Hand-over note, visit to the school-brick maker

They want the base station of a coding robot kit for children from four years, 20,000 a year. A child lays command tiles on a studded board and presses one start button. The station reads the program and sends it to a small vehicle that the class has built. Schools buy it because it has no screen.

The customer makes and prints bricks on its own lines, buys in electronics and assembles by hand. It wants the electronics proved before they are closed up. Works cost should stay under 20 euros with tiles, so they will question every extra tool.

Fixed by others:
- Brick system: 16 mm pitch, studs 10.4 mm across and 2.4 mm high, plates 8 mm and bricks 16 mm high, outlines 0.2 mm under the grid. Loose pieces must also fit these bricks in free play.
- The vehicle listens on Bluetooth Low Energy, up to 4 m away.
- Charging is by USB-C.

Targets:
- At least eight full lines of program and 20 command tiles.
- Fits a shelf bay 180 mm wide, 220 mm deep and 210 mm high, standing ready for use. At most 300 g with tiles.
- The board takes 50 N from a pressing hand, and 200 N from a child kneeling on its middle. The button takes 100 N from a child leaning on it.
- A tile comes off with 5 N or less. Knocked over, the station may come apart, but must go back together without tools.
- 1.5 hours of reading without a pause; their software people allow 0.8 W for it. It must still start after six months in a warehouse.
- A light shows children round the table that it is on.
- EN 71 and EN 62115; any battery reachable only with a tool.

## Design

**What the classroom asks**

Eight full program lines plus a row at each end for reference marks make ten rows. At 16 mm pitch that is a 159.8 mm board, inside the 180 mm bay. The loads that matter are a 200 N knee on the board, a 100 N lean on the button and knocks from the side.

**Reading the tiles**

| Option | At the brief's limits | Verdict |
|---|---|---|
| Contacts or tags | 100 stud positions to wire, and 20 coded tiles a set: 400,000 a year | Loses on cost |
| Camera under a clear board | A 100° lens needs about 92 mm below the tiles to see the corners (110 mm / tan 50°), and ribs would block its view | Leaves the deck unribbed under a knee |
| Camera above | Printed tiles, plain board | Chosen |

All electronics go into the head with the camera, so board and tower need no contacts or wires to read the tiles.

**Where the eye stands**

A head over the board's middle would hang 96 mm forward of a tower at the rear. A 100 N press there gives 9,600 N·mm, while a stud joint holds about 300. So the head stands on the tower's own axis, behind the rear edge, and looks forward.

The tower is eight standard bricks from one mould. A one-piece mast would need its own tool and could snap; bricks part and go back together. A 2 x 4 plate, half under the board and half under the tower, joins the two. The button's rear edge lies 10.9 mm behind the tower's axis and the plate's rim 15.9 mm, so an upright press can't tip the station.

The aperture is then 133 mm above the tile faces, and the optical axis leans 30° from plumb. The near markers' outer edges lie 41° off that axis. With four bricks and the same tilt they would lie about 54° off it, outside a 100° lens. The 4.6 mm aperture, 2.1 mm ahead of the lens, clears about 48° (atan 2.3/2.1).

**A deck for a knee**

The corner feet leave 96 mm clear. A 200 N load in the middle puts 100 N × 48 mm = 4,800 N·mm on the board's middle section. A 2 mm deck with nine 1.2 mm webs each way has a second moment of about 1,320 mm⁴, hence 4,800 × 6.2 / 1,320 = 23 N/mm² at the rim. ABS yields near 40. Deck and outer walls alone would reach about 75, so the webs run unbroken from rim to rim, through the tubes that grip the studs.

**Grip for small hands**

Each stud under a brick is pinched between a tube and two wall ribs, with 0.05 mm interference. The head's base has 0.025 mm, meant to let a straight pull take the head off before the tower parts. Tiles have three ribs to a stud, at 0.02 to 0.04 mm, and a lead-in 1.2 mm high that finds the stud before it grips. I estimate 20 N for a brick, 15 N for the head and 2 to 4 N for a tile.

The lowest tower joint turns about an edge 15.2 mm from the axis: 20 N × 15.2 mm = 304 N·mm. The button's top is 176 mm higher, so 1.7 N sideways opens the joint if the board is held down. With the board free, a rearward or sideways push tips the whole station sooner, at about 1 N (2.3 N of weight × 79 mm / 184 mm). That is why the switch needs only 2.5 N: such a press in the button's middle may slant rearward by about 25°.

**A head on a brick's footprint**

The head is 31.8 mm square. Two half shells meet on an upright seam and draw straight off it, without slides. Base and top cap hook behind ledges of both halves, so two 2 x 8 screws from the rear close everything.

A carrier holds camera, dome, both circuit boards and cell as one chassis, which can be tested before it is closed up. A push on the dome passes through the carrier's plate and screw sleeves into the rear shell, not through the cell.

**One button, two kinds of press**

The button clicks after 0.5 mm in its middle and 1.0 mm at its rim. After 1.2 mm its 24 mm flange lands on a ring seat in the shells, so the switch doesn't take a child's weight. The seat is 1.1 mm thick: 100 N × 3 mm over 104 mm of wall gives about 14 N/mm² if the load spreads evenly. A lean on the button's edge puts most of it on one side; that stress must be worked out, and the seat thickened if it comes near ABS's 40.

A leaning child seldom presses upright and could fall with the tower, so before release the button must move down to the board's front row, between the markers, where a push toward the tower can't tip the station. It then needs a narrower shape that fits one row of studs, a housing and a lead to the head that unplugs in a fall, all to be worked out and tested.

**Power, radio and leads**

A 380 mAh cell holds 380 mAh × 3.7 V = 1.41 Wh, or 1.76 hours at 0.8 W. An on/off controller cuts the 3.3 V rail; off, the head draws about 6 µA. The radio module's antenna stands 4.6 mm past the main board's edge and 15 mm above the cell.

Three wires join the cell to the light board, and four run from there up the left wall to the main board, all on keyed plugs. The camera's flex rises in front of the main board into a socket on top. Bought parts are camera, cell, radio module, switch, sockets, plugs and screws.

**Pieces, materials and processes**

| Piece | Material | Process and what it asks |
|---|---|---|
| Board, 4 feet, tower link, 8 bricks | ABS | Injection moulding; 0.5° draft, 1.5 mm walls |
| 10 oval and 13 round tiles, 4 markers | ABS | Injection moulding, gated under the print; markers share the round tile's mould |
| Front and rear shell | ABS | Injection moulding, drawn off the seam |
| Top cap | ABS | Injection moulding; two small slides for the hooks |
| Head base | Light-diffusing PC | Injection moulding; windows let steel form the hooks |
| Button | PC | Injection moulding |
| Dome | PC | Injection moulding; one slide for the viewing funnel |
| Carrier | Black ABS | Injection moulding |
| Lens window | Clear PC, 0.8 mm | Die cutting |
| Dust ring, cell pad, cell cushion | Foam | Die cutting |
| Main and light board | FR4 | Etched, placed and reflowed |

At 20,000 sets a year, moulds pay for themselves on every plastic piece but the flat window.

**Building and opening it**

1. Populate and test both circuit boards.
2. Thread the flex through the carrier and bond the camera. Add the dust ring, then stake on the dome with its window.
3. Slide in the main board and latch the flex. Slide in the light board, plug in its lead, then stick down and plug in the cell. Test this chassis.
4. Lay the front shell on its face. Lower in the chassis, slide in base and cap with button, lay on the rear shell with its cushion and drive two screws.

For service the same two screws free the rear shell, and the cell is in reach. The user presses feet and link under the board, stacks the bricks and adds the head.

**Check against the brief**

| Target | Verdict |
|---|---|
| Eight lines, 20 tiles | Met: eight full rows between the marker rows, 23 tiles |
| 180 x 220 x 210 mm | Met: 159.8 x 191.8 x 184.3 mm |
| 300 g | Met on an estimate of 230 g |
| Brick system | Met in size: 16 mm pitch, studs 10.4 x 2.4 mm, heights 8 and 16 mm, outlines 0.2 mm under the grid; grip to be tested, also on the customer's own bricks |
| 50 N and 200 N on the board | To be tested: mean stress about 6 and 23 N/mm², higher close to the knee |
| 100 N on the button | Seat to be worked out for a press on the edge, then tested upright; missed when it slants: beyond about 5° from the button's middle, or 2° from its edge, the station tips rearward or the tower parts sideways |
| Tile off at 5 N | Missed where scatter adds over 0.01 mm of grip; to be tested |
| Knocked over, rebuilt by hand | Rebuilds without tools; drop to be tested |
| 1.5 h at 0.8 W | To be tested: 1.76 h on paper with a new cell, under 1.5 h once it has aged below 85 % of its charge, when it must be replaced |
| Six months stored | To be tested: a 30 % charge, 114 mAh / 6 µA, lasts two years before self-discharge |
| Bluetooth at 4 m | To be tested |
| USB-C | Met: a USB-C socket in the rear shell feeds the 200 mA charger |
| Visible light | To be tested: LEDs shine into the diffusing base |
| EN 71, EN 62115 | To be tested; the cell needs a screwdriver |
| 20 euros | Not costed: bought parts, 13 moulds and hand assembly must be priced before release; served by plain tiles, one brick mould, shared markers and shells without slides; the button's move adds a housing and a lead |

Weak spots, all still open:
- The grips need tools tuned to 0.01 mm, and ordinary moulding scatters far more. At 0.05 mm a tile would already need 5 N (4 N × 0.05 / 0.04), so its ribs must become springy before release; how soft has to be tested before both tile moulds are cut. With 0.01 mm more grip the head would need 21 N (15 N × 0.035 / 0.025), past a brick's 20 N, so its base needs softer ribs too. The model still has the stiff ribs, and the button still on the head.
- Round tiles can turn on their stud, so the software must read them at any angle.
- Tiles are small parts, so the set needs an under-three warning.
- The camera's focus from about 135 to 220 mm still has to be proved.

design.py (build123d, millimetres) builds the pieces and their assembly, and ends with product, the parts list, where each made piece names the folder of its shop programs. Its other words: bodies: what moves as one, the first standing still; joins: how the copies of a body hold; joints: a tree, each at 0 in the pose drawn; holds_by: the pair that keeps a setting, or hand, or load; flexible: thin and springy; stops: copies that meet at the end of a range; followers: pushed along until they touch; cables: drawn only; order: each copy with the way it comes from, and how far; show: about six seconds of the product at work; set: formed after fitting; comes_out: pulls right out; in_place: wound, tied or threaded where it sits; carries: the load of its use; yearly: how many are made in a year; spec: the ratings, loads, sizes and flows of such a product; drives: what moves each axis. Part 1 of 2:

FILE: design.py
"""Screen-free brick coding station: a studded board with command tiles, read by a camera head on a brick tower."""

import math

from build123d import *


# Brick system
PITCH = 16
GAP = 0.2  # every outline is this much under its grid size
CORNER_R = (PITCH - GAP) / 2
BLOCK_W = 2 * PITCH - GAP
PLATE_H = 8
BRICK_H = 16
EDGE_R = 0.6
TILE_EDGE_R = 0.8
STUD_D = 10.4
STUD_BORE = 8.2
STUD_H = 2.4
STUD_EDGE_R = 0.3
EASE = 0.15  # broken edges
DRAFT = 0.5  # the upright faces of bricks, plates and tiles lean by this
SLOPE = math.tan(math.radians(DRAFT))
WALL = 1.5
RIB = 1.1
BOARD_DECK, BOARD_WEB = 2, 1.2  # for a kneeling child
GRIP = 0.05  # interference on a stud's diameter; it needs studs, ribs and tubes tuned in their tools to 0.01
TILE_GRIP, END_GRIP = 0.04, 0.02  # lighter, for a small child's fingers; the second at an oval's stiff ends
HEAD_GRIP = 0.025  # the low base is stiffer than a brick, and must let go before the tower parts
GRIP_Z = 0.2  # tubes and ribs end this far above the rim
LEAD_IN = 0.3
TILE_LEAD_IN = (0.6, 1.2)  # wide and high, so that a tile laid askew finds its studs before it grips
ROOT_R = 0.4  # inside corners
TUBE_D = PITCH * math.sqrt(2) - STUD_D  # before its grip

# Station
GRID = 10
BRICKS = 8
EDGE_STUD = (GRID - 1) * PITCH / 2
FOOT_XY = EDGE_STUD - PITCH / 2
LINK_Y = GRID * PITCH / 2
TOWER_Y = LINK_Y + PITCH
DECK_Z = 2 * PLATE_H
HEAD_Z = PLATE_H + BRICKS * BRICK_H

# The program, as (column, row) from the rear left corner; an oval lies on two columns
OVAL_TILES = [(1.5, row) for row in range(6)] + [(6.5, row) for row in range(4)]
ROUND_TILES = [(0, 3), *[(col, row) for row in (1, 3, 4, 5) for col in (3, 4)], *[(col, row) for row in (2, 3) for col in (8, 9)]]

# Head, outside; heights count from its underside
BAND_H = 5.2
SEAM_Z = 43.6
CAP_T = 1.4
CAP_EDGE_R = 0.4
COLLAR_H = 1.2
COLLAR_D = 23.2
COLLAR_FOOT_D = 26
BUTTON_D = 21.8
BUTTON_TOP_Z = 48.3
BUTTON_EDGE_R = 0.9
DOME_Z = 25
DOME_R = 7.8
DOME_OUT = 0.4  # the sphere's centre stands this far off the face
DOME_FOOT_D = 17.4
DOME_LAND = 0.15
FLARE_ANGLE = 12  # where the flared foot meets the sphere
LOOK_ANGLE = 30  # optical axis from plumb
LOOK_SHIFT = 1  # it passes this far in front of the sphere's centre
APERTURE_D = 4.6
APERTURE_S = 4.8  # places named _S lie along the optical axis
FUNNEL_ANGLE = 50
FUNNEL_END_S = 8.3

# Half shells, inside; they meet at y = 0
FRONT, REAR = -1, 1
PLAY = 0.1
SLIP = 0.15  # on each side of a piece that slides into another
SHELL_WALL = 1.6
ROOM = BLOCK_W / 2 - SHELL_WALL
LEDGE = 1.1  # top and bottom walls, behind which cap and base hook
BASE_OPENING, CAP_OPENING = (10.5, 13.2), (12.3, 12.3)  # half width and depth of the openings in them
HOOK_L, BARB_T, BARB_X = 12, 1, 14.1
BASE_HOOK_X, CAP_HOOK_X = (11.9, 13), (12.3, 13.3)  # inner and outer face of a hook's stem
BASE_HOOK_Z = BAND_H + LEDGE + HOOK_L / 2 * SLOPE  # the ledges' draft wedges the hooks tight
CAP_HOOK_Z = SEAM_Z - LEDGE - HOOK_L / 2 * SLOPE
LAP_T, LAP_H = 0.7, 0.8
LAPS = [(15, 12), (31.5, 5)]  # height and length of the tongues at the seam
CASE_SCREW_X, CASE_SCREW_D, CASE_SCREW_L = 11.1, 2, 8
CASE_HOLE_D, CASE_BOSS_D = 2.2, 4
WELL_D, WELL_BOSS_D, WELL_FLOOR, WELL_WEB = 4, 6, 1.2, 4.4
WELL_LAND_Y, WELL_LAND_W = 13, 3.4  # blunts the edge where a well breaks out of the round corner
PILOT, PILOT_L = 0.8, 6.3  # pilot hole: its share of a thread-forming screw, and its depth
EAR_Y, EAR_T = -7.3, 1.2  # each screw clamps an ear of the carrier on the front half's boss
SCREW_Y = EAR_Y + EAR_T + WELL_FLOOR
REST_X = 13  # inner edge of the ribs under the main board
GUSSETS = {FRONT: (7.5, 10.2), REAR: (9.2, 7.4)}  # x and y of their tips; they brace the button's seat and hold the main board down
PORT_W, PORT_H, PORT_R = 9.4, 3.6, 1.6  # opening for a USB Type-C receptacle
PORT_RELIEF_W = 15.4

# Button, inside
STROKE = 1.2  # the switch clicks after 0.5, which takes 1.0 at the rim; its silicone stem gives the rest
BUTTON_WALL = 1.4
BUTTON_PLAY = 0.2
FLANGE_D, FLANGE_T = 24, 1.1
GATE_FLAT = 0.6  # on the flange; the gate's stub stays inside its circle, clear of the shell's ledges
CROSS_W = 4.5  # ribs that press the switch
BUTTON_Z = SEAM_Z - FLANGE_T  # the switch holds the flange up against the cap
STOP_Z = BUTTON_Z - STROKE  # the seat in the half shells, on which the flange lands all round
SEAT_D = 21

# Eye, inside
DOME_WALL = 1.4
DOME_MOUTH_D = 14.6
DOME_BACK = 2.8  # back of the dome's tabs, behind the head's face
TAB_W, TAB_R = 14, 11.9
PEG_D, EYE_PEG_R, STAKE_D, STAKE_H = 1.5, 10, 3, 0.6
EYE_PEG_ANGLES = (55, 125, 270)  # uneven, so that the dome fits one way only
WINDOW_D, WINDOW_T, WINDOW_S = 7, 0.8, 3.5
RING_D, RING_T = 7.4, 2  # foam, squeezed to 1.4
CAMERA_W, CAMERA_H, CAMERA_S = 6.5, 3.3, -1.2
BARREL_D, BARREL_H = 4.2, 1
SEAT_RIB_X, SEAT_H = 1.35, 4.2
SEAT_OUT, CHEEK_OUT = 2.7, 1.5  # how far seat and cheeks reach past the head's face
FLEX_SLOT_W, FLEX_SLOT_H, FLEX_SLOT_TOP = 13.2, 1.5, -0.4
FLEX_W, FLEX_T, FLEX_R = 6, 0.15, 1.5
FLEX_WAYS, FLEX_PITCH, FLEX_END_L = 24, 0.5, 3.5
FLEX_END_W = (FLEX_WAYS + 1) * FLEX_PITCH
FLEX_LOW_Y, FLEX_HIGH_Y = -8.7, -12.6  # corners of its two bends, whose slack lets the end into its socket

# Carrier
CARRIER_T = 1.2
CARRIER_FRONT_Y = DOME_BACK - BLOCK_W / 2
CARRIER_Y = CARRIER_FRONT_Y + CARRIER_T  # the plate's back, on which both boards stop
CARRIER_FOOT_W = 18
HORN_X = 8.3  # the plate is open at the top between its two horns
FLEX_NOTCH_W, FLEX_NOTCH_Z = 7.4, 34
SLEEVE_D, EAR_X = 6.4, 13.6
JAW_W, JAW_T, JAW_L = 1.2, 1.1, 10
MAIN_JAW_X, LIGHT_JAW_X = 10.4, 8.3
SHORT_JAW_X, SHORT_JAW_L = -6, 5  # it ends in front of the module
SHELF_X, SHELF_W, SHELF_L, SHELF_Z, SHELF_T = 3.5, 10.8, 19.8, 10.7, 1.4
CELL_STOP_X, CELL_STOP_W = 7, 1.2

# Cell and its foams; it lies flat, 15 mm under the antenna
CELL_W, CELL_T, CELL_L = 20, 9, 23
CELL_TAPE_T, CELL_TAPE_L = 4.8, 2.5
PAD_W, PAD_L, PAD_T, PAD_R = CELL_L, CELL_W, 0.8, 2
PAD_Z = SHELF_Z + CARRIER_Y * SLOPE  # the shelf falls by its draft
CELL_X, CELL_Z = 1.8, PAD_Z + PAD_T + CELL_T / 2
CUSHION_W, CUSHION_H, CUSHION_T = 12, 8, 5  # drawn free; the rear shell squeezes it square on to 4.3

# Main board, flat under the button
MAIN_T, MAIN_Z, PCB_R = 1.6, 36.2, 1
MAIN_TOP_Z = MAIN_Z + MAIN_T
MAIN_INSET, MAIN_REAR_Y = 1.85, 9.4  # the antenna stands out past its rear edge
MAIN_NOTCH_D = 1.2
MODULE_W, MODULE_L, MODULE_H = 15.4, 20.5, 2.4  # ESP32-S3-MINI-1
MODULE_PCB, ANTENNA_L, ANTENNA_TIP_Y = 0.8, 5, 14
FLEX_SOCKET_W, FLEX_SOCKET_L, FLEX_SOCKET_H = 17.4, 4.5, 2
FLEX_SOCKET_Y, FLEX_DEPTH = -9.7, 2.5
SWITCH_W, SWITCH_BODY_H, SWITCH_LEG_Y = 6.2, 2.6, 4
SWITCH_H = 4.3 - 0.1  # its stem is preloaded by 0.1
PLUNGER_D, PLUNGER_L = 3, 2

# Light board, flat on the bottom ledges
PCB_T = 1
LIGHT_BOARD_Z = BAND_H + LEDGE + ROOM * SLOPE
FLOOR_Z = LIGHT_BOARD_Z + PCB_T
LIGHT_BOARD_W, LIGHT_REAR_Y, LIGHT_REAR_R = 23.2, 14.55, 6
USB_W, USB_H, USB_L = 8.94, 3.16, 6.8  # USB Type-C receptacle
USB_MOUTH_W, USB_MOUTH_H, USB_MOUTH_L = 8.34, 2.56, 6.2
USB_MOUTH_Y = 15.7
USB_LEGS = [(x, y) for x in (-4.32, 4.32) for y in (-6.4, -2.6)]
USB_SLOT_L, USB_SLOT_W = 1.2, 0.6

# Leads; a socket's place is the middle of its mouth's lower edge
SOCKET_L, SOCKET_H, SOCKET_DEPTH, PLUG_OUT = 4.25, 2.9, 3, 2  # JST SH
WAY_PITCH, WAY_H = 1, 1.6
CELL_WAYS, CELL_SOCKET_X, CELL_SOCKET_Y = 3, -8, 5.5
LIGHT_WAYS, LIGHT_LEAD_Y = 4, -6.5
UPPER_SOCKET_X, LOWER_SOCKET_X = -11.6, -7.5
WIRE_D, WIRE_R = 0.6, 2
LEAD_WALL_X, LEAD_OVER_Z = -13.2, 21.1  # the light lead runs up past the cell's end and under the screw's sleeve

UP = (Align.CENTER, Align.CENTER, Align.MIN)
DOWN = (Align.CENTER, Align.CENTER, Align.MAX)

# The eye's pieces have y up and z out of the head's face; OPTIC's z is the line of sight
LOOK = Vector(0, -math.cos(math.radians(LOOK_ANGLE)), math.sin(math.radians(LOOK_ANGLE)))
OPTIC = Plane(Vector(0, 0, DOME_OUT) + LOOK.cross(Vector(1, 0, 0)) * LOOK_SHIFT, x_dir=(1, 0, 0), z_dir=LOOK)
EYE = Location((0, -BLOCK_W / 2, DOME_Z), (90, 0, 0))
CELL_PORT = Pos(CELL_SOCKET_X, CELL_SOCKET_Y, FLOOR_Z)  # mouth to the rear
LOWER_PORT = Location((LOWER_SOCKET_X, LIGHT_LEAD_Y, FLOOR_Z), (0, 0, 90))  # mouth to the left
UPPER_PORT = Plane((UPPER_SOCKET_X, LIGHT_LEAD_Y, MAIN_Z - SOCKET_L), x_dir=(0, -1, 0), z_dir=(1, 0, 0)).location  # mouth downward


def across(y, side=FRONT):
    """An upright plane at y, drawn on as (x, z), that faces the front; facing the rear, its x is reversed."""
    return Plane((0, y, 0), x_dir=(-side, 0, 0), z_dir=(0, side, 0))


def outline(columns, rows, inset=0):
    """Plan of a block on the stud grid: a circle, an oval or a rounded rectangle."""
    width, length, radius = columns * PITCH - GAP - 2 * inset, rows * PITCH - GAP - 2 * inset, CORNER_R - inset
    with BuildSketch() as plan:
        if columns == 1:
            Circle(radius)
        elif rows == 1:
            SlotOverall(width, length)
        else:
            RectangleRounded(width, length, radius)
    return plan.sketch


def stud():
    with BuildPart() as ring:
        with BuildSketch():
            Circle(STUD_D / 2)
            Circle(STUD_BORE / 2, mode=Mode.SUBTRACT)
        extrude(amount=STUD_H)
        fillet(ring.faces().sort_by(Axis.Z)[-1].outer_wire().edges(), STUD_EDGE_R)
        chamfer(ring.faces().sort_by(Axis.Z)[-1].inner_wires()[0].edges(), EASE)
    return ring.part


def grip_post(diameter, top, root_r=ROOT_R):
    """The outside of a tube between studs, with a lead-in; the draft tightens it as a stud goes in."""
    r = diameter / 2
    root = r + (top - root_r - GRIP_Z - LEAD_IN) * SLOPE
    with BuildPart() as post:
        with BuildSketch(Plane.XZ):
            with BuildLine():
                side = Polyline((0, top), (0, GRIP_Z), (r - LEAD_IN, GRIP_Z), (r, GRIP_Z + LEAD_IN), (root, top - root_r))
                if root_r:
                    RadiusArc(side @ 1, (root + root_r, top), root_r)
                Line((root + root_r, top), (0, top))
            make_face()
        revolve(axis=Axis.Z)
    return post.part


def hollow(plan, depth, root_r=ROOT_R):
    """The room that a core leaves: drafted, and rounded at its end."""
    with BuildPart() as room:
        extrude(plan, amount=depth, taper=DRAFT)
        if root_r:
            fillet(room.faces().sort_by(Axis.Z)[-1].edges(), root_r)
    return room.part


def tube_bore(diameter, depth, webs):
    """The room in a tube: a round bore, or four kite-shaped pockets between the webs, whose flats thicken the wall toward these"""
    with BuildSketch() as plan:
        if webs:
            RegularPolygon(diameter / 2, 8)
            with PolarLocations(0, 2, angular_range=180):
                Rectangle(2 * diameter, BOARD_WEB, mode=Mode.SUBTRACT)
        else:
            Circle(diameter / 2)
    return hollow(plan.sketch, depth, 0 if webs else ROOT_R)


def grip_rib(grip, top, lead_in=(LEAD_IN, LEAD_IN)):
    """A rib from the wall at +x to the stud at the origin."""
    tip, root = (STUD_D - grip) / 2, CORNER_R - WALL / 2
    with BuildPart() as rib:
        with BuildSketch(Plane.XY.offset(STUD_H)) as section:
            with Locations(((tip + root) / 2, 0)):
                Rectangle(root - tip, RIB)
        extrude(amount=top - STUD_H, taper=-DRAFT)
        extrude(section.sketch, amount=GRIP_Z - STUD_H)
        foot = rib.faces().sort_by(Axis.Z)[0]
        chamfer(foot.edges().sort_by(Axis.X)[0], *lead_in, reference=foot)
    return rib.part


def rib_places(columns, rows):
    """One place wherever a stud faces a wall."""
    xs = [(k - (columns - 1) / 2) * PITCH for k in range(columns)]
    ys = [(k - (rows - 1) / 2) * PITCH for k in range(rows)]
    sides = [((xs[-1], y), 0) for y in ys] + [((x, ys[-1]), 90) for x in xs] + [((xs[0], y), 180) for y in ys] + [((x, ys[0]), 270) for x in xs]
    return [Location((*at, 0), (0, 0, angle)) for at, angle in sides]


def block(columns, rows, height, deck=WALL, edge=EDGE_R, grip=GRIP, studs=True, webs=False):
    """A hollow block with ring studs on top."""
    ceiling = height - deck
    post = grip_post(TUBE_D + grip, ceiling, 0 if webs else ROOT_R)  # tubes that webs brace have no radius at the root
    bore = tube_bore(TUBE_D + grip - 2 * RIB, ceiling, webs)
    with BuildPart() as body:
        extrude(outline(columns, rows), amount=height, taper=DRAFT)
        if edge:
            fillet(body.faces().sort_by(Axis.Z)[-1].edges(), edge)
        add(hollow(outline(columns, rows, WALL), ceiling), mode=Mode.SUBTRACT)
        with Locations(*rib_places(columns, rows)):
            add(grip_rib(grip, ceiling))
        if webs:  # unbroken from rim to rim, through the tubes
            for plane, count, span in ((Plane.XZ, columns, rows), (Plane.YZ, rows, columns)):
                with BuildSketch(plane):
                    with Locations((0, (ceiling + GRIP_Z) / 2)), GridLocations(PITCH, 0, count - 1, 1):
                        Trapezoid(BOARD_WEB + 2 * (ceiling - GRIP_Z) * SLOPE, ceiling - GRIP_Z, 90 - DRAFT, rotation=180)
                extrude(amount=(span * PITCH - GAP - WALL) / 2, both=True)
        with GridLocations(PITCH, PITCH, columns - 1, rows - 1):
            add(post)
            add(bore, mode=Mode.SUBTRACT)
        if studs:
            with Locations((0, 0, height)), GridLocations(PITCH, PITCH, columns, rows):
                add(stud())
    return body.part


def tile(columns, ribs):
    """A smooth cap for one or two studs; ribs: (stud's x, direction, interference), three to a stud"""
    ceiling = PLATE_H - WALL
    with BuildPart() as body:
        extrude(outline(columns, 1), amount=PLATE_H, taper=DRAFT)
        fillet(body.faces().sort_by(Axis.Z)[-1].edges(), TILE_EDGE_R)
        add(hollow(outline(columns, 1, WALL), ceiling), mode=Mode.SUBTRACT)
        for x, angle, grip in ribs:
            with Locations(Location((x, 0, 0), (0, 0, angle))):
                add(grip_rib(grip, ceiling, TILE_LEAD_IN))
    return body.part


def make_board():
    return block(GRID, GRID, PLATE_H, deck=BOARD_DECK, webs=True)


def make_foot():
    return block(2, 2, PLATE_H)


def make_tower_link():  # half under the board and half under the tower
    return block(2, 4, PLATE_H)


def make_brick():
    return block(2, 2, BRICK_H)


def make_oval_tile():
    sides = [(x, angle, TILE_GRIP) for x in (-PITCH / 2, PITCH / 2) for angle in (90, 270)]
    return tile(2, sides + [(PITCH / 2, 0, END_GRIP), (-PITCH / 2, 180, END_GRIP)])


def make_round_tile():
    return tile(1, [(0, angle, TILE_GRIP) for angle in (90, 210, 330)])


def hooks(stem, root, catch):
    """Two hooks that stand off the height root, with barbs that point outward and bear at the height catch."""
    end = catch + math.copysign(BARB_T, catch - root)
    with BuildPart() as pair:
        with BuildSketch(Plane.XZ):
            Polygon((stem[0], root), (stem[1], root), (stem[1], catch), (BARB_X, catch), (BARB_X, end), (stem[0], end), align=None)
            mirror(about=Plane.YZ)
        extrude(amount=HOOK_L / 2, both=True)
        chamfer(pair.edges().filter_by(Axis.Z).filter_by(lambda edge: abs(edge.center().X) > stem[0] + PLAY), LEAD_IN)
    return pair.part


def base_windows():
    """Under the barbs, for the steel that forms them."""
    with BuildPart() as windows:
        with GridLocations(BASE_HOOK_X[1] + BARB_X, 0, 2, 1):
            Box(BARB_X - BASE_HOOK_X[1], HOOK_L, BASE_HOOK_Z, align=UP)
    return windows.part


def make_head_base():
    with BuildPart() as base:
        add(block(2, 2, BAND_H, edge=0, grip=HEAD_GRIP, studs=False))
        add(base_windows(), mode=Mode.SUBTRACT)
        add(hooks(BASE_HOOK_X, BAND_H, BASE_HOOK_Z))
    return base.part


def trough(side, inset=0, ledge=0):
    """The front or rear half of the head between band and cap; sides, top and bottom lean from the seam by the draft"""
    with BuildPart() as body:
        with BuildSketch(across(0, side)):
            with Locations((0, (BAND_H + SEAM_Z) / 2)):
                Rectangle(BLOCK_W - 2 * inset, SEAM_Z - BAND_H - 2 * ledge)
        extrude(amount=BLOCK_W / 2 - inset, taper=DRAFT)
        fillet(body.faces().sort_by(Axis.Y)[0 if side == FRONT else -1].edges().filter_by(Axis.Z), CORNER_R - inset)
    return body.part


def case_screws():
    return [(x, DOME_Z) for x in (-CASE_SCREW_X, CASE_SCREW_X)]


def both_sides(x, z):
    return [(-x, z), (x, z)]


def bar(y, to_y, places, width, height, widens=False):
    """Ribs or slots at the places (x, z), with that section at y; on the way to to_y they narrow or widen by the draft."""
    root, tip = (to_y, y) if widens else (y, to_y)
    side, more = FRONT if tip < root else REAR, 2 * abs(to_y - y) * SLOPE * widens
    with BuildPart() as bars:
        with BuildSketch(across(root, side)):
            with Locations(*[(-side * x, z) for x, z in places]):
                Rectangle(width + more, height + more)
        extrude(amount=abs(to_y - y), taper=DRAFT)
    return bars.part


def screw_posts(y, to_y, diameter):
    """Round bosses or holes on the screws' axes, which widen by the draft from y to to_y."""
    length = abs(to_y - y)
    with BuildPart() as posts:
        with Locations(across(y, FRONT if to_y < y else REAR)), Locations(*case_screws()):
            Cone(diameter / 2, diameter / 2 + length * SLOPE, length, align=UP)
    return posts.part


def half_shell(side, rest_y):
    """What both halves have inside: ledges, the button's seat, and ribs for the main board, which rests on them at rest_y"""
    wall = side * BLOCK_W / 2
    seat_z = STOP_Z - FLANGE_D / 2 * SLOPE - RIB / 2
    gusset_x, gusset_y = GUSSETS[side]
    with BuildPart() as ribs:
        add(bar(0, wall, [(0, seat_z)], BLOCK_W, RIB, widens=True))
        Cylinder(SEAT_D / 2, SEAM_Z, align=UP, mode=Mode.SUBTRACT)
        add(bar(0, wall, both_sides((REST_X + BLOCK_W / 2) / 2, MAIN_Z - rest_y * SLOPE - RIB / 2), BLOCK_W / 2 - REST_X, RIB, widens=True))
        add(bar(side * gusset_y, wall, both_sides(gusset_x, (MAIN_TOP_Z + PLAY + seat_z) / 2), RIB, seat_z - MAIN_TOP_Z - PLAY, widens=True))
        add(trough(side, SHELL_WALL / 2), mode=Mode.INTERSECT)
    with BuildPart() as half:
        add(trough(side))
        add(trough(side, SHELL_WALL, LEDGE), mode=Mode.SUBTRACT)
        for (x, y), stem, z in ((BASE_OPENING, BASE_HOOK_X, BAND_H), (CAP_OPENING, CAP_HOOK_X, SEAM_Z)):
            add(bar(0, side * y, [(0, z)], 2 * x, 3 * LEDGE), mode=Mode.SUBTRACT)
            add(bar(0, side * (HOOK_L + PLAY) / 2, [(0, z)], 2 * (stem[1] + PLAY), 3 * LEDGE), mode=Mode.SUBTRACT)
        add(ribs.part)
    return half.part


def make_head_shell():
    """The front half."""
    with BuildPart() as bosses:
        add(screw_posts(EAR_Y, -BLOCK_W / 2, CASE_BOSS_D))
        chamfer(bosses.edges().group_by(Axis.Y)[-1], LEAD_IN)
        add(bar(EAR_Y - 2 * LEAD_IN, -ROOM, both_sides(ROOM - RIB / 2, DOME_Z), 2 * RIB, RIB, widens=True))
        add(trough(FRONT, SHELL_WALL / 2), mode=Mode.INTERSECT)
    with BuildPart() as shell:
        add(half_shell(FRONT, -CARRIER_Y))
        add(bosses.part)
        with Locations(across(EAR_Y)), Locations(*case_screws()):
            Cone(PILOT * CASE_SCREW_D / 2 + PLAY / 3, PILOT * CASE_SCREW_D / 2 - PLAY / 3, PILOT_L, align=UP, mode=Mode.SUBTRACT)
            Cone(CASE_HOLE_D / 2, PILOT * CASE_SCREW_D / 2, LEAD_IN, align=UP, mode=Mode.SUBTRACT)
        for z, length in LAPS:
            add(bar(0, LAP_H, both_sides(ROOM + LAP_T / 2, z), LAP_T, length))
        chamfer(shell.edges().group_by(Axis.Y)[-1].filter_by(Axis.Z).filter_by(lambda edge: abs(edge.center().X) > ROOM + LAP_T / 2), LEAD_IN)
        with Locations(EYE):
            Cylinder(DOME_FOOT_D / 2 + SLIP, SHELL_WALL + LEAD_IN, align=DOWN, mode=Mode.SUBTRACT)
    return shell.part


def wells():
    """From the rear face down to the seats of the screws' heads, with their holes."""
    with BuildPart() as pins:
        add(screw_posts(SCREW_Y, BLOCK_W / 2, WELL_D))
        add(bar(WELL_LAND_Y, BLOCK_W / 2, both_sides(CASE_SCREW_X + WELL_D / 2, DOME_Z), WELL_D, WELL_LAND_W, widens=True))
        with Locations(across(SCREW_Y)), Locations(*case_screws()):
            Cylinder(CASE_HOLE_D / 2, WELL_FLOOR, align=UP)
    return pins.part


def make_rear_shell():
    with BuildPart() as bosses:
        add(screw_posts(EAR_Y + EAR_T, BLOCK_W / 2, WELL_BOSS_D))
        chamfer(bosses.edges().group_by(Axis.Y)[0], LEAD_IN)
        add(bar(0, BLOCK_W / 2, both_sides(ROOM, DOME_Z), 2 * (ROOM - CASE_SCREW_X), WELL_WEB, widens=True))
        add(trough(REAR, SHELL_WALL / 2) + trough(FRONT, SHELL_WALL / 2), mode=Mode.INTERSECT)
    with BuildPart() as shell:
        add(half_shell(REAR, MAIN_REAR_Y))
        add(bosses.part)
        add(wells(), mode=Mode.SUBTRACT)
        add(bar(MAIN_REAR_Y + PLAY, ROOM + LEAD_IN, both_sides(GUSSETS[REAR][0], MAIN_TOP_Z), RIB, 2 * MAIN_T, widens=True))  # stops behind the main board
        for z, length in LAPS:
            add(bar(0, LAP_H + PLAY, both_sides(ROOM, z), 2 * (LAP_T + PLAY / 2), length + 2 * PLAY), mode=Mode.SUBTRACT)
        with BuildSketch(across(BLOCK_W / 2)):  # charging port
            with Locations((0, FLOOR_Z + USB_H / 2)):
                RectangleRounded(PORT_W, PORT_H, PORT_R)
        extrude(amount=SHELL_WALL, mode=Mode.SUBTRACT)
        with Locations((0, LIGHT_REAR_Y + PLAY, LIGHT_BOARD_Z)):  # slot for the light board's rear edge
            Box(PORT_RELIEF_W, SHELL_WALL, PCB_T + PLAY, align=(Align.CENTER, Align.MAX, Align.MIN), mode=Mode.SUBTRACT)
    return shell.part


def make_top_cap():
    bore = BUTTON_D / 2 + BUTTON_PLAY
    with BuildPart() as cap:
        extrude(outline(2, 2), amount=CAP_T)
        fillet(cap.faces().sort_by(Axis.Z)[-1].edges(), CAP_EDGE_R)
        with BuildSketch(Plane.XZ):  # flared collar round the button
            with BuildLine():
                Polyline((COLLAR_D / 2, CAP_T + COLLAR_H), (0, CAP_T + COLLAR_H), (0, CAP_T), (COLLAR_FOOT_D / 2, CAP_T))
                RadiusArc((COLLAR_FOOT_D / 2, CAP_T), (COLLAR_D / 2, CAP_T + COLLAR_H), 1.5 * COLLAR_H)
            make_face()
        revolve(axis=Axis.Z)
        add(hooks(CAP_HOOK_X, 0, CAP_HOOK_Z - SEAM_Z))
        Cylinder(bore, CAP_T + COLLAR_H, align=UP, mode=Mode.SUBTRACT)
        Cone(bore + LEAD_IN, bore, LEAD_IN, align=UP, mode=Mode.SUBTRACT)
    return cap.part


def make_button():
    height = BUTTON_TOP_Z - BUTTON_Z
    with BuildPart() as button:
        with BuildSketch():  # flange, with a flat for the gate
            Circle(FLANGE_D / 2)
            with Locations((0, FLANGE_D / 2)):
                Rectangle(FLANGE_D, 2 * GATE_FLAT, mode=Mode.SUBTRACT)
        extrude(amount=FLANGE_T)
        with BuildSketch(Plane.XY.offset(FLANGE_T)):
            Circle(BUTTON_D / 2)
        extrude(amount=height - FLANGE_T, taper=2 * DRAFT)
        fillet(button.faces().sort_by(Axis.Z)[-1].edges(), BUTTON_EDGE_R)
        with BuildSketch():  # hollow
            Circle(BUTTON_D / 2 - BUTTON_WALL)
        extrude(amount=height - BUTTON_WALL, taper=2 * DRAFT, mode=Mode.SUBTRACT)
        with BuildSketch(Plane.XY.offset(MAIN_TOP_Z + SWITCH_H - BUTTON_Z)):  # a cross of ribs stands on the switch
            with PolarLocations(0, 2, angular_range=180):
                Rectangle(CROSS_W, RIB)
        extrude(amount=BUTTON_TOP_Z - BUTTON_WALL - MAIN_TOP_Z - SWITCH_H, taper=-DRAFT)
        chamfer(button.edges().group_by(Axis.Z)[0].filter_by(Axis.X).sort_by(Axis.Y)[0], LEAD_IN)  # it rides onto the stem from the rear
    return button.part


def eye_pegs():
    return [(EYE_PEG_R * math.cos(math.radians(a)), EYE_PEG_R * math.sin(math.radians(a))) for a in EYE_PEG_ANGLES]


def funnel():
    """The cone in front of the aperture, and the aperture, whose land stands plumb."""
    mouth = APERTURE_D / 2 + (FUNNEL_END_S - APERTURE_S) * math.tan(math.radians(FUNNEL_ANGLE))
    with BuildPart() as cone:
        with BuildSketch(OPTIC.offset(APERTURE_S)):
            Circle(APERTURE_D / 2)
        extrude(amount=(APERTURE_S - WINDOW_S - WINDOW_T) / -LOOK.Y, dir=(0, 1, 0))
        with Locations(OPTIC.offset(APERTURE_S)):
            Cone(APERTURE_D / 2, mouth, FUNNEL_END_S - APERTURE_S, align=UP)
    return cone.part


def dome_room():
    """The hollow of the dome; its flat floor is the window's seat."""
    inside = DOME_R - DOME_WALL
    with BuildPart() as room:
        with BuildSketch(Plane.XZ):
            with BuildLine():
                CenterArc((0, DOME_OUT), inside, 0, 90)
                Polyline((0, DOME_OUT + inside), (0, -DOME_BACK), (DOME_MOUTH_D / 2, -DOME_BACK), (inside, DOME_OUT))
            make_face()
        revolve(axis=Axis.Z)
        split(bisect_by=OPTIC.offset(WINDOW_S + WINDOW_T), keep=Keep.BOTTOM)
    return room.part


def make_dome(staked=True):
    """Its three pegs leave the mould straight, and are heat staked behind the carrier's plate."""
    with BuildPart() as dome:
        with BuildSketch(Plane.XY.offset(-DOME_BACK)):  # tabs on the shell's inner wall
            Circle(TAB_R)
            Rectangle(TAB_W, 2 * TAB_R, mode=Mode.INTERSECT)
        extrude(amount=DOME_BACK - SHELL_WALL)
        with BuildSketch(Plane.XZ):
            with BuildLine():
                crown = CenterArc((0, DOME_OUT), DOME_R, FLARE_ANGLE, 90 - FLARE_ANGLE)
                TangentArc(crown @ 0, (DOME_FOOT_D / 2, DOME_LAND), tangent=-(crown % 0))
                Polyline((DOME_FOOT_D / 2, DOME_LAND), (DOME_FOOT_D / 2, -DOME_BACK), (0, -DOME_BACK), crown @ 1)
            make_face()
        revolve(axis=Axis.Z)
        add(dome_room(), mode=Mode.SUBTRACT)
        add(funnel(), mode=Mode.SUBTRACT)
        with Locations((0, 0, -DOME_BACK)), Locations(*eye_pegs()):
            if staked:
                Cylinder(PEG_D / 2, CARRIER_T, align=DOWN)
                with Locations((0, 0, -CARRIER_T)):
                    Cone(STAKE_D / 2 - STAKE_H / 2, STAKE_D / 2, STAKE_H, align=DOWN)
            else:
                Cylinder(PEG_D / 2, CARRIER_T + STAKE_H * ((STAKE_D - STAKE_H / 2) / PEG_D) ** 2, align=DOWN)
    return dome.part


def camera_seat():
    """It stands on the carrier's plate, inside the dome."""
    front = -DOME_BACK
    with BuildPart() as seat:
        with BuildSketch(Plane.XY.offset(front)):  # two ribs carry the camera's back
            with Locations((0, FLEX_SLOT_TOP + SEAT_H / 2)), GridLocations(2 * SEAT_RIB_X, 0, 2, 1):
                Rectangle(RIB, SEAT_H)
        extrude(amount=SEAT_OUT - front, taper=DRAFT)
        split(bisect_by=OPTIC.offset(CAMERA_S), keep=Keep.BOTTOM)
        with BuildSketch(Plane.XY.offset(front)):  # a ledge carries its lower side
            with Locations((0, FLEX_SLOT_TOP - FLEX_SLOT_H - RIB / 2)):
                Rectangle(CAMERA_W - RIB, RIB)
        extrude(amount=-front)
        with Locations(OPTIC.offset(CAMERA_S)):
            Box(CAMERA_W, CAMERA_W, 2 * CAMERA_H, align=UP, mode=Mode.SUBTRACT)
        with BuildSketch(Plane.XY.offset(front)):  # cheeks centre it
            with Locations((0, FLEX_SLOT_TOP + SEAT_H / 2)), GridLocations(CAMERA_W + 2 * SLIP + RIB, 0, 2, 1):
                Rectangle(RIB, SEAT_H)
        extrude(amount=CHEEK_OUT - front, taper=DRAFT)
    return seat.part


def make_lens_window():
    with BuildPart() as window:
        Cylinder(WINDOW_D / 2, WINDOW_T, align=UP)
    return window.part


def make_dust_ring():
    with BuildPart() as ring:
        Cylinder(RING_D / 2, RING_T, align=UP)
        Cylinder(BARREL_D / 2, RING_T, align=UP, mode=Mode.SUBTRACT)
    return ring.part


def ear_plan():
    with BuildSketch() as plan:
        with Locations(*case_screws()):
            Circle(WELL_BOSS_D / 2)
        Rectangle(2 * EAR_X, 2 * SEAM_Z, mode=Mode.INTERSECT)
    return plan.sketch


def make_carrier():  # it holds eye, both boards and the cell, so that they are plugged and tested before they go into the shell
    foot, top = LIGHT_BOARD_Z - JAW_T, MAIN_TOP_Z + JAW_T
    half = [(0, foot), (CARRIER_FOOT_W / 2, foot), (CARRIER_FOOT_W / 2, SHELF_Z), (CASE_SCREW_X, SHELF_Z), (CASE_SCREW_X, top), (HORN_X, top),
            (HORN_X, MAIN_Z), (FLEX_NOTCH_W / 2, MAIN_Z), (FLEX_NOTCH_W / 2, FLEX_NOTCH_Z), (0, FLEX_NOTCH_Z)]
    with BuildPart() as carrier:
        with BuildSketch(across(CARRIER_Y)):  # plate
            Polygon(*half, align=None)
            mirror(about=Plane.YZ)
            with Locations((0, DOME_Z)):
                with Locations(*eye_pegs()):
                    Circle(PEG_D / 2 + PLAY, mode=Mode.SUBTRACT)
                with Locations((0, FLEX_SLOT_TOP - FLEX_SLOT_H / 2)):
                    Rectangle(FLEX_SLOT_W, FLEX_SLOT_H, mode=Mode.SUBTRACT)
        extrude(amount=CARRIER_T)
        with Locations(EYE):
            add(camera_seat())
        with BuildSketch(across(CARRIER_Y, REAR)):  # half sleeves, which pilot on the shell's bosses and lead a push on the dome to the rear shell
            with Locations(*case_screws()):
                Circle(SLEEVE_D / 2)
            Rectangle(2 * CASE_SCREW_X, 2 * SEAM_Z, mode=Mode.INTERSECT)
        extrude(amount=EAR_Y + EAR_T - CARRIER_Y, taper=DRAFT)
        extrude(across(EAR_Y) * ear_plan(), amount=-EAR_T)
        with Locations(across(EAR_Y)), Locations(*case_screws()):
            Cone(CASE_BOSS_D / 2 + PLAY, CASE_BOSS_D / 2 + SLIP + PLAY / 2, EAR_Y - CARRIER_FRONT_Y, align=UP, mode=Mode.SUBTRACT)
            Cylinder(CASE_HOLE_D / 2, EAR_T, align=DOWN, mode=Mode.SUBTRACT)
        jaws = both_sides(MAIN_JAW_X, MAIN_TOP_Z + JAW_T / 2) + [(MAIN_JAW_X, MAIN_Z - JAW_T / 2)] + both_sides(LIGHT_JAW_X, LIGHT_BOARD_Z - JAW_T / 2)
        add(bar(CARRIER_Y, CARRIER_Y + JAW_L, jaws, JAW_W, JAW_T))  # the boards wedge between these jaws
        add(bar(CARRIER_Y, CARRIER_Y + SHORT_JAW_L, [(SHORT_JAW_X, MAIN_Z - JAW_T / 2)], JAW_W, JAW_T))
        with BuildSketch(across(CARRIER_Y, REAR)):  # shelf for the cell; its legs hold the light board down
            with Locations((-SHELF_X, FLOOR_Z)):
                Rectangle(SHELF_W, SHELF_Z - FLOOR_Z, align=(Align.CENTER, Align.MIN))
                Rectangle(SHELF_W - 2 * SHELF_T, SHELF_Z - FLOOR_Z - SHELF_T, align=(Align.CENTER, Align.MIN), mode=Mode.SUBTRACT)
        extrude(amount=SHELF_L, taper=DRAFT)
        add(bar(CARRIER_Y, -CELL_W / 2, both_sides(CELL_STOP_X, CELL_Z), CELL_STOP_W, CELL_T - 2 * PAD_T))  # stops in front of the cell
    return carrier.part


def foam(width, length, thickness, radius):
    with BuildPart() as pad:
        with BuildSketch():
            RectangleRounded(width, length, radius)
        extrude(amount=thickness)
    return pad.part


def make_cell_pad():  # it covers the pouch's whole underside, and keeps the sockets off it
    return foam(PAD_W, PAD_L, PAD_T, PAD_R)


def make_cell_cushion():  # stuck in the rear shell; it holds the cell against its stops
    return foam(CUSHION_W, CUSHION_H, CUSHION_T, PAD_R)


def make_main_board():
    with BuildPart() as pcb:
        with BuildSketch():
            add(outline(2, 2, MAIN_INSET))
            with Locations((0, (CARRIER_Y + MAIN_REAR_Y) / 2)):
                Rectangle(BLOCK_W, MAIN_REAR_Y - CARRIER_Y, mode=Mode.INTERSECT)
            with Locations((0, CARRIER_Y)):  # way for the flex
                RectangleRounded(FLEX_NOTCH_W, 2 * MAIN_NOTCH_D, PCB_R, mode=Mode.SUBTRACT)
        extrude(amount=MAIN_T)
    return pcb.part


def make_light_board():
    with BuildPart() as pcb:
        with BuildSketch() as plan:
            with Locations((0, (CARRIER_Y + LIGHT_REAR_Y) / 2)):
                Rectangle(LIGHT_BOARD_W, LIGHT_REAR_Y - CARRIER_Y)
            fillet(plan.vertices().group_by(Axis.Y)[-1], LIGHT_REAR_R)
            fillet(plan.vertices().group_by(Axis.Y)[0], PCB_R)
            with Locations((0, USB_MOUTH_Y)), Locations(*USB_LEGS):
                SlotOverall(USB_SLOT_L, USB_SLOT_W, rotation=90, mode=Mode.SUBTRACT)
        extrude(amount=PCB_T)
    return pcb.part


# Bought parts
# Their outsides have the sizes as sold


def make_camera():
    with BuildPart() as camera:
        Box(CAMERA_W, CAMERA_W, CAMERA_H, align=UP)
        chamfer(camera.edges().filter_by(Axis.Z), 0.3)
        with Locations((0, 0, CAMERA_H)):
            Cylinder(BARREL_D / 2, BARREL_H, align=UP)
        with Locations((0, 0, CAMERA_H + BARREL_H)):
            Cone(0.6, 1.3, 0.4, align=DOWN, mode=Mode.SUBTRACT)
    return camera.part


def make_camera_flex():
    """From the camera's lower edge through the carrier's slot, up past the main board and into its socket; origin as the head's.
    Its fingers lie on the side away from the lens, so they arrive facing up, at the socket's top contacts."""
    root = (EYE * OPTIC.location * Pos(0, -CAMERA_W / 2, CAMERA_S + FLEX_T)).position
    low_z = root.Z - (FLEX_LOW_Y - root.Y) * math.tan(math.radians(LOOK_ANGLE))
    tip_y, tip_z = FLEX_SOCKET_Y + FLEX_DEPTH, MAIN_TOP_Z + FLEX_SOCKET_H / 2
    with BuildPart() as flex:
        with BuildSketch(Plane.YZ):
            with BuildLine():
                FilletPolyline((root.Y, root.Z), (FLEX_LOW_Y, low_z), (FLEX_HIGH_Y, tip_z), (tip_y, tip_z), radius=FLEX_R)
            trace(line_width=FLEX_T)
        extrude(amount=FLEX_W / 2, both=True)
        with Locations((0, tip_y, tip_z)):
            Box(FLEX_END_W, FLEX_END_L, 2 * FLEX_T, align=(Align.CENTER, Align.MAX, Align.CENTER))
    return flex.part


def make_flex_socket():
    with BuildPart() as socket:
        Box(FLEX_SOCKET_W, FLEX_SOCKET_L, FLEX_SOCKET_H, align=(Align.CENTER, Align.MAX, Align.MIN))
        with Locations((0, 0, FLEX_SOCKET_H / 2)):
            Box(FLEX_END_W + PLAY, 2 * FLEX_DEPTH, 2 * FLEX_T, mode=Mode.SUBTRACT)
        with Locations((0, -FLEX_SOCKET_L, 0)), GridLocations(FLEX_PITCH, 0, FLEX_WAYS, 1):
            Box(0.2, 0.9, 0.2, align=(Align.CENTER, Align.MAX, Align.MIN))
    return socket.part


def make_radio_module():
    with BuildPart() as module:
        Box(MODULE_W, MODULE_L, MODULE_PCB, align=(Align.CENTER, Align.MAX, Align.MIN))
        with Locations((0, -ANTENNA_L - 0.5, MODULE_PCB)):
            Box(MODULE_W - 1.4, MODULE_L - ANTENNA_L - 1.2, MODULE_H - MODULE_PCB, align=(Align.CENTER, Align.MAX, Align.MIN))
        fillet(module.faces().sort_by(Axis.Z)[-1].edges(), 0.3)
    return module.part


def plug_section(ways):
    """The nose of a JST SH plug; it is keyed by a rib at each side."""
    with BuildSketch(Plane.XZ) as section:
        with Locations((0, WAY_H)):
            Rectangle(ways * WAY_PITCH + 0.4, 1.7)
        with Locations((0, WAY_H - 0.5)):
            Rectangle(ways * WAY_PITCH + 1.1, 0.7)
    return section.sketch


def lead_socket(ways, upright=False):
    with BuildPart() as socket:
        Box(ways * WAY_PITCH + 2, SOCKET_L, SOCKET_H, align=(Align.CENTER, Align.MAX, Align.MIN))
        extrude(plug_section(ways), amount=SOCKET_DEPTH, dir=(0, -1, 0), mode=Mode.SUBTRACT)
        with Locations((0, -SOCKET_L, 0)), GridLocations(WAY_PITCH, 0, ways, 1):
            Box(0.2, 0.7, 0.2, rotation=(90 if upright else 0, 0, 0), align=(Align.CENTER, Align.MAX, Align.MAX if upright else Align.MIN))
    return socket.part


def lead_plug(ways):
    with BuildPart() as plug:
        with Locations((0, 0, WAY_H)):
            Box(ways * WAY_PITCH + 2, PLUG_OUT, 2.4, align=(Align.CENTER, Align.MIN, Align.CENTER))
        extrude(plug_section(ways), amount=SOCKET_DEPTH, dir=(0, -1, 0))
    return plug.part


def make_charging_socket():
    with BuildPart() as usb:
        with BuildSketch(Plane.XZ):
            with Locations((0, USB_H / 2)):
                RectangleRounded(USB_W, USB_H, 1.4)
        extrude(amount=USB_L)
        with Locations((0, 0, USB_H / 2)), Locations(*USB_LEGS):
            Box(0.25, 0.8, USB_H / 2 + PCB_T - PLAY, align=DOWN)
        with BuildSketch(Plane.XZ):
            with Locations((0, USB_H / 2)):
                RectangleRounded(USB_MOUTH_W, USB_MOUTH_H, 1.1)
        extrude(amount=USB_MOUTH_L, mode=Mode.SUBTRACT)
        with Locations((0, -USB_MOUTH_L, USB_H / 2)):
            Box(6.7, 4.5, 0.7, align=(Align.CENTER, Align.MIN, Align.CENTER))
    return usb.part


def make_switch_body():
    with BuildPart() as body:
        Box(SWITCH_W, SWITCH_W, SWITCH_BODY_H, align=UP)
        with Locations((0, 0, SWITCH_H - PLUNGER_L - STROKE)):
            Cylinder(PLUNGER_D / 2 + PLAY, SWITCH_BODY_H, align=UP, mode=Mode.SUBTRACT)
        with GridLocations(SWITCH_W, SWITCH_LEG_Y, 2, 2):
            Box(0.8, 0.7, 0.9, align=UP)
    return body.part


def make_switch_plunger():
    with BuildPart() as plunger:
        with Locations((0, 0, SWITCH_H)):
            Cylinder(PLUNGER_D / 2, PLUNGER_L, align=DOWN)
        chamfer(plunger.faces().sort_by(Axis.Z)[-1].edges(), LEAD_IN)
    return plunger.part


def make_cell():
    with BuildPart() as cell:
        Box(CELL_L, CELL_W, CELL_T)
        fillet(cell.edges().filter_by(Axis.X), 0.2 * CELL_T)
        chamfer(cell.faces().sort_by(Axis.X)[-1].edges(), 0.4)
    return cell.part


def make_cell_protection():
    with BuildPart() as tape:
        with Locations((-(CELL_L + CELL_TAPE_L) / 2, 0, 0)):
            Box(CELL_TAPE_L, CELL_W - 2, CELL_TAPE_T)
        fillet(tape.edges().filter_by(Axis.Y).group_by(Axis.X)[0], 0.6)
    return tape.part


def screw(d, length):
    """A thread-forming pan head screw."""
    with BuildPart() as part:
        with BuildSketch(Plane.XZ):
            Polygon((0, -length), (0.1 * d, -length), (d / 2, 0.8 * d - length), (d / 2, 0), (0.95 * d, 0), (0.95 * d, 0.48 * d), (0.65 * d, 0.83 * d), (0, 0.83 * d), align=None)
        revolve(axis=Axis.Z)
        with Locations((0, 0, 0.83 * d)), PolarLocations(0, 2, angular_range=180):
            Box(d, 0.22 * d, 0.45 * d, align=DOWN, mode=Mode.SUBTRACT)
    return part.part


def on_grid(column, row):
    return Pos(column * PITCH - EDGE_STUD, EDGE_STUD - row * PITCH, DECK_Z)

HEAD = Pos(0, TOWER_Y, HEAD_Z)

if __name__ == "__main__":
    foot, brick, oval_tile, round_tile = make_foot(), make_brick(), make_oval_tile(), make_round_tile()
    case_screw, light_plug = screw(CASE_SCREW_D, CASE_SCREW_L), lead_plug(LIGHT_WAYS)
    sight = HEAD * EYE * OPTIC.location
    assembly = Compound(children=[
        Pos(0, 0, PLATE_H) * make_board(),  # Board-1
        *[Pos(x, y, 0) * foot for y in (-FOOT_XY, FOOT_XY) for x in (-FOOT_XY, FOOT_XY)],  # Foot
        Pos(0, LINK_Y, 0) * make_tower_link(),  # Tower link-1
        *[Pos(0, TOWER_Y, PLATE_H + k * BRICK_H) * brick for k in range(BRICKS)],  # Brick
        *[on_grid(column, row) * round_tile for row in (0, GRID - 1) for column in (0, GRID - 1)],  # Corner marker
        *[on_grid(*at) * oval_tile for at in OVAL_TILES],  # Oval tile
        *[on_grid(*at) * round_tile for at in ROUND_TILES],  # Round tile
        HEAD * make_head_base(),  # Head base-1
        HEAD * make_head_shell(),  # Head shell-1
        HEAD * make_rear_shell(),  # Rear shell-1
        HEAD * Pos(0, 0, SEAM_Z) * make_top_cap(),  # Top cap-1
        HEAD * Pos(0, 0, BUTTON_Z) * make_button(),  # Button-1
        HEAD * EYE * make_dome(),  # Dome-1
        sight * Pos(0, 0, WINDOW_S) * make_lens_window(),  # Lens window-1
        sight * Pos(0, 0, WINDOW_S - RING_T) * make_dust_ring(),  # Dust ring-1
        sight * Pos(0, 0, CAMERA_S) * make_camera(),  # Camera-1
        HEAD * make_camera_flex(),  # Camera flex-1
        HEAD * make_carrier(),  # Carrier-1
        HEAD * Pos(CELL_X, 0, PAD_Z) * make_cell_pad(),  # Cell pad-1
        HEAD * Pos(CELL_X, 0, CELL_Z) * make_cell(),  # Cell-1
        HEAD * Pos(CELL_X, 0, CELL_Z) * make_cell_protection(),  # Cell protection-1
        HEAD * Location((CELL_X, ROOM, CELL_Z), (90, 0, 0)) * make_cell_cushion(),  # Cell cushion-1
        HEAD * Pos(0, 0, MAIN_Z) * make_main_board(),  # Main board-1
        HEAD * Location((0, ANTENNA_TIP_Y, MAIN_Z), (0, 180, 0)) * make_radio_module(),  # Radio module-1
        HEAD * Location((0, FLEX_SOCKET_Y, MAIN_TOP_Z), (0, 0, 180)) * make_flex_socket(),  # Flex socket-1
        HEAD * Pos(0, 0, MAIN_TOP_Z) * make_switch_body(),  # Switch body-1
        HEAD * Pos(0, 0, MAIN_TOP_Z) * make_switch_plunger(),  # Switch plunger-1
        HEAD * UPPER_PORT * lead_socket(LIGHT_WAYS, upright=True),  # Light socket-1
        HEAD * Pos(0, 0, LIGHT_BOARD_Z) * make_light_board(),  # Light board-1
        HEAD * Pos(0, USB_MOUTH_Y, FLOOR_Z) * make_charging_socket(),  # Charging socket-1
        HEAD * LOWER_PORT * lead_socket(LIGHT_WAYS),  # Supply socket-1
        *[HEAD * port * light_plug for port in (UPPER_PORT, LOWER_PORT)],  # Light plug
        HEAD * CELL_PORT * lead_socket(CELL_WAYS),  # Cell socket-1
        HEAD * CELL_PORT * lead_plug(CELL_WAYS),  # Cell plug-1
        *[HEAD * Location((x, SCREW_Y, z), (-90, 0, 0)) * case_screw for x, z in case_screws()],  # Case screw
    ])


def copies(name, count):
    return [f"{name}-{k + 1}" for k in range(count)]


def ones(*names):
    return [f"{name}-1" for name in names]


def in_head(x, y, z):
    return [x, TOWER_Y + y, HEAD_Z + z]


def wire(colour, *points):
    """One 30 AWG core through (place in the head, direction) pairs."""
    return {"d": WIRE_D, "finish": f"{colour} plastic", "through": [["head", in_head(*at), list(way)] for at, way in points]}


def ways_at(middle, count, pitch=WAY_PITCH):
    return [middle + (k - (count - 1) / 2) * pitch for k in range(count)]


RISE, FALL, FORWARD, BACKWARD, LEFT, RIGHT = (0, 0, 1), (0, 0, -1), (0, -1, 0), (0, 1, 0), (-1, 0, 0), (1, 0, 0)


def cell_core(x, to_x):
    """Out of the plug toward the rear, up, and forward into the cell's protection board."""
    z, turn_y, r = FLOOR_Z + WAY_H, CELL_W / 2 - WIRE_D, (CELL_Z - FLOOR_Z - WAY_H) / 2
    return [((x, CELL_SOCKET_Y + PLUG_OUT, z), BACKWARD), ((x, turn_y, z), BACKWARD), (((x + to_x) / 2, turn_y + r, z + r), (to_x - x, 0, 2 * r)),
            ((to_x, turn_y, CELL_Z), FORWARD), ((to_x, CELL_W / 2 - 1, CELL_Z), FORWARD)]


def light_core(y):
    """From the light board up the left wall, over the cell, round the screw's sleeve and up into the main board's socket."""
    r, low_z, plug_x, plug_z = WIRE_R, FLOOR_Z + WAY_H, UPPER_SOCKET_X + WAY_H, MAIN_Z - SOCKET_L - PLUG_OUT
    way = [(LOWER_SOCKET_X - PLUG_OUT, low_z, LEFT), (LEAD_WALL_X + r, low_z, LEFT), (LEAD_WALL_X, low_z + r, RISE), (LEAD_WALL_X, LEAD_OVER_Z - r, RISE),
           (LEAD_WALL_X + r, LEAD_OVER_Z, RIGHT), (plug_x + r, LEAD_OVER_Z, RIGHT), (plug_x + 2 * r, LEAD_OVER_Z + r, RISE), (plug_x + 2 * r, plug_z - 2 * r, RISE),
           (plug_x + r, plug_z - r, LEFT), (plug_x, plug_z, RISE)]
    return [((x, y, z), heading) for x, z, heading in way]


cell_lead = [wire(colour, *cell_core(x, to_x)) for colour, x, to_x in
             zip(("yellow", "black", "red"), ways_at(CELL_SOCKET_X, CELL_WAYS), ways_at(CELL_X - (CELL_L + CELL_TAPE_L) / 2, CELL_WAYS, WIRE_D + 2 * PLAY))]
light_lead = [wire(colour, *light_core(y)) for colour, y in zip(("blue", "green", "black", "red"), ways_at(LIGHT_LEAD_Y, LIGHT_WAYS))]

WHITE = {"material": "ABS", "finish": "white plastic"}
GREY = {"material": "PC", "finish": "#9a9ea3 plastic"}
BLACK = {"material": "ABS", "finish": "black plastic"}
IVORY = "#e6dcc3 plastic"
CAMERA = "fixed-focus colour camera module GC2145, 2 MP, 2.8 V, 100 degree lens, with 24-way flex, fingers on its back"
CELL = "lithium polymer pouch cell 902023, 3.7 V, 380 mAh, with protection board and thermistor"
SWITCH = "tactile switch 6.2 x 6.2 x 4.3, surface mount, silicone stem, 2.5 N, click at 0.6 mm, travel 1.4 mm"

TILES = copies("Corner marker", 4) + copies("Oval tile", len(OVAL_TILES)) + copies("Round tile", len(ROUND_TILES))
LAST_ROW = {"command": ("Oval tile-6", OVAL_TILES[5]), "loop": ("Round tile-8", ROUND_TILES[7]), "number": ("Round tile-9", ROUND_TILES[8])}
TOWER = copies("Brick", BRICKS)
ON_MAIN = ones("Radio module", "Light socket", "Flex socket", "Switch body")
ON_LIGHT = ones("Charging socket", "Supply socket", "Cell socket")
PLUGS = {"Light plug-1": "Light socket-1", "Light plug-2": "Supply socket-1", "Cell plug-1": "Cell socket-1"}
SCREWS = copies("Case screw", 2)
LIFT = 16
ON_TWO_STUDS = {"type": "slide", "range": [0, LIFT]}
ON_ONE_STUD = {"type": "turn-slide", "range": {"slide": [0, LIFT], "turn": [-180, 180]}}
LIFTS = ("command tile", "loop tile.slide", "number tile.slide")
SIGHT = [0, -LOOK.Z, LOOK.Y]

product = {
    "name": "Screen-free brick coding station",
    "yearly": 20000,
    "pieces": {
        "Board": {"folder": "board", **WHITE},
        "Foot": {"folder": "foot", **WHITE},
        "Tower link": {"folder": "tower_link", **WHITE},
        "Brick": {"folder": "brick", **WHITE},
        "Corner marker": {"folder": "round_tile", **WHITE},
        "Oval tile": {"folder": "oval_tile", **WHITE},
        "Round tile": {"folder": "round_tile", **WHITE},
        "Head base": {"folder": "head_base", "material": "PC", "finish": "#d4d6d8 plastic"},  # a light-diffusing grade
        "Head shell": {"folder": "head_shell", **WHITE},
        "Rear shell": {"folder": "rear_shell", **WHITE},
        "Top cap": {"folder": "top_cap", **WHITE},
        "Button": {"folder": "button", **GREY},
        "Dome": {"folder": "dome", **GREY, "set": True},
        "Carrier": {"folder": "carrier", **BLACK},
        "Lens window": {"folder": "lens_window", "material": "PC", "finish": "clear"},
        # Ring and cushion are soft polyurethane, the pad double-sided polyethylene tape
        "Dust ring": {"folder": "dust_ring", "material": "foam", "finish": "black foam"},
        "Cell pad": {"folder": "cell_pad", "material": "foam", "finish": "dark grey foam"},
        "Cell cushion": {"folder": "cell_cushion", "material": "foam", "finish": "dark grey foam"},
        "Main board": {"folder": "main_board", "material": "FR4", "finish": "green solder mask"},
        "Light board": {"folder": "light_board", "material": "FR4", "finish": "white solder mask"},
        "Camera": {"bought": CAMERA, "material": "plastic", "finish": "black plastic", "grams": 0.4},
        "Camera flex": {"bought": CAMERA, "material": "polyimide and copper", "finish": "#c8781e plastic", "grams": 0.1, "flexible": True},
        "Cell": {"bought": CELL, "material": "cell in aluminium foil", "finish": "aluminium", "grams": 8},
        "Cell protection": {"bought": CELL, "material": "polyimide tape over a board", "finish": "yellow plastic", "grams": 0.5},
        "Radio module": {"bought": "processor and radio module ESP32-S3-MINI-1-N4R2, 3.3 V", "material": "shielded circuit module", "finish": "nickel", "grams": 1.5},
        "Flex socket": {"bought": "FPC socket TE 2-1734839-4, 24 ways, 0.5 mm, top contacts", "material": "LCP", "finish": IVORY, "grams": 0.3},
        "Light socket": {"bought": f"upright socket JST BM0{LIGHT_WAYS}B-SRSS-TB, 1 A", "material": "PA6", "finish": IVORY, "grams": 0.1},
        "Supply socket": {"bought": f"socket JST SM0{LIGHT_WAYS}B-SRSS-TB, 1 A", "material": "PA6", "finish": IVORY, "grams": 0.1},
        "Cell socket": {"bought": f"socket JST SM0{CELL_WAYS}B-SRSS-TB, 1 A", "material": "PA6", "finish": IVORY, "grams": 0.1},
        "Light plug": {"bought": f"keyed plug JST SHR-0{LIGHT_WAYS}V-S, 1 A", "material": "PBT", "finish": "white plastic", "grams": 0.05},
        "Cell plug": {"bought": f"keyed plug JST SHR-0{CELL_WAYS}V-S, 1 A", "material": "PBT", "finish": "white plastic", "grams": 0.05},
        "Charging socket": {"bought": "USB-C socket GCT USB4125, 6 pins, 5 V 3 A", "material": "stainless steel", "finish": "nickel", "grams": 0.6},
        "Switch body": {"bought": SWITCH, "material": "PA6", "finish": "black plastic", "grams": 0.25},
        "Switch plunger": {"bought": SWITCH, "material": "silicone", "finish": "grey rubber", "grams": 0.03},
        "Case screw": {"bought": f"TAPPING {CASE_SCREW_D}x{CASE_SCREW_L}"},
    },
    "bodies": {
        "board": ["Board-1"],
        "tower": TOWER,
        "head": ones("Head base", "Head shell", "Rear shell", "Top cap", "Dome", "Lens window", "Dust ring", "Camera", "Camera flex", "Carrier", "Cell pad", "Cell",
                     "Cell protection", "Cell cushion", "Main board", "Light board") + ON_MAIN + ON_LIGHT + list(PLUGS) + SCREWS,
        "button": ["Button-1"],
        "plunger": ["Switch plunger-1"],
        **{f"{name} tile": [copy] for name, (copy, _) in LAST_ROW.items()},
    },
    "joins": [
        # Feet, link, bricks and tiles all pull off by hand, as the joints below do
        *[[copy, "Board-1", "press"] for copy in copies("Foot", 4) + ["Tower link-1"] + TILES if copy not in [c for c, _ in LAST_ROW.values()]],
        *[[upper, lower, "press"] for lower, upper in zip(TOWER, TOWER[1:])],
        ["Dome-1", "Carrier-1", "stake"],
        ["Lens window-1", "Dome-1", "glue"],
        ["Camera-1", "Carrier-1", "glue"],
        ["Cell pad-1", "Carrier-1", "glue"],
        ["Cell-1", "Cell pad-1", "glue"],
        ["Cell protection-1", "Cell-1", "glue"],  # taped on, as the cell is bought
        ["Cell cushion-1", "Rear shell-1", "glue"],
        *[[copy, "Main board-1", "solder"] for copy in ON_MAIN],
        *[[copy, "Light board-1", "solder"] for copy in ON_LIGHT],
        *[[plug, socket, "press"] for plug, socket in PLUGS.items()],
    ],
    "joints": [
        {"name": "button", "type": "slide", "on": "head", "moves": "button", "at": in_head(0, 0, BUTTON_TOP_Z), "axis": FALL, "range": [0, STROKE]},  # it also turns freely
        {"name": "switch", "type": "slide", "on": "head", "moves": "plunger", "at": in_head(0, 0, MAIN_TOP_Z + SWITCH_H), "axis": FALL, "range": [0, STROKE],
         "holds_by": ["Switch plunger-1", "Switch body-1"]},
        {"name": "head", "type": "slide", "on": "tower", "moves": "head", "at": in_head(0, 0, 0), "axis": RISE, "range": [0, LIFT], "comes_out": True,
         "holds_by": ["Head base-1", TOWER[-1]]},
        {"name": "tower", "type": "slide", "on": "board", "moves": "tower", "at": [0, TOWER_Y, PLATE_H], "axis": RISE, "range": [0, LIFT], "comes_out": True,
         "holds_by": [TOWER[0], "Tower link-1"]},
        *[{"name": f"{name} tile", "on": "board", "moves": f"{name} tile", "at": list(on_grid(*at).position), "axis": RISE, **(ON_ONE_STUD if "Round" in copy else ON_TWO_STUDS),
           "comes_out": True, "holds_by": [copy, "Board-1"]} for name, (copy, at) in LAST_ROW.items()],
    ],
    "followers": [{"joint": "switch", "between": ["Switch plunger-1", "Button-1"], "toward": -1}],
    "drives": [],  # every motion is made by hand
    "stops": [
        {"joint": "button", "at": 0, "between": ["Button-1", "Top cap-1"]},
        {"joint": "button", "at": STROKE, "between": ["Button-1", "Head shell-1"]},
    ],
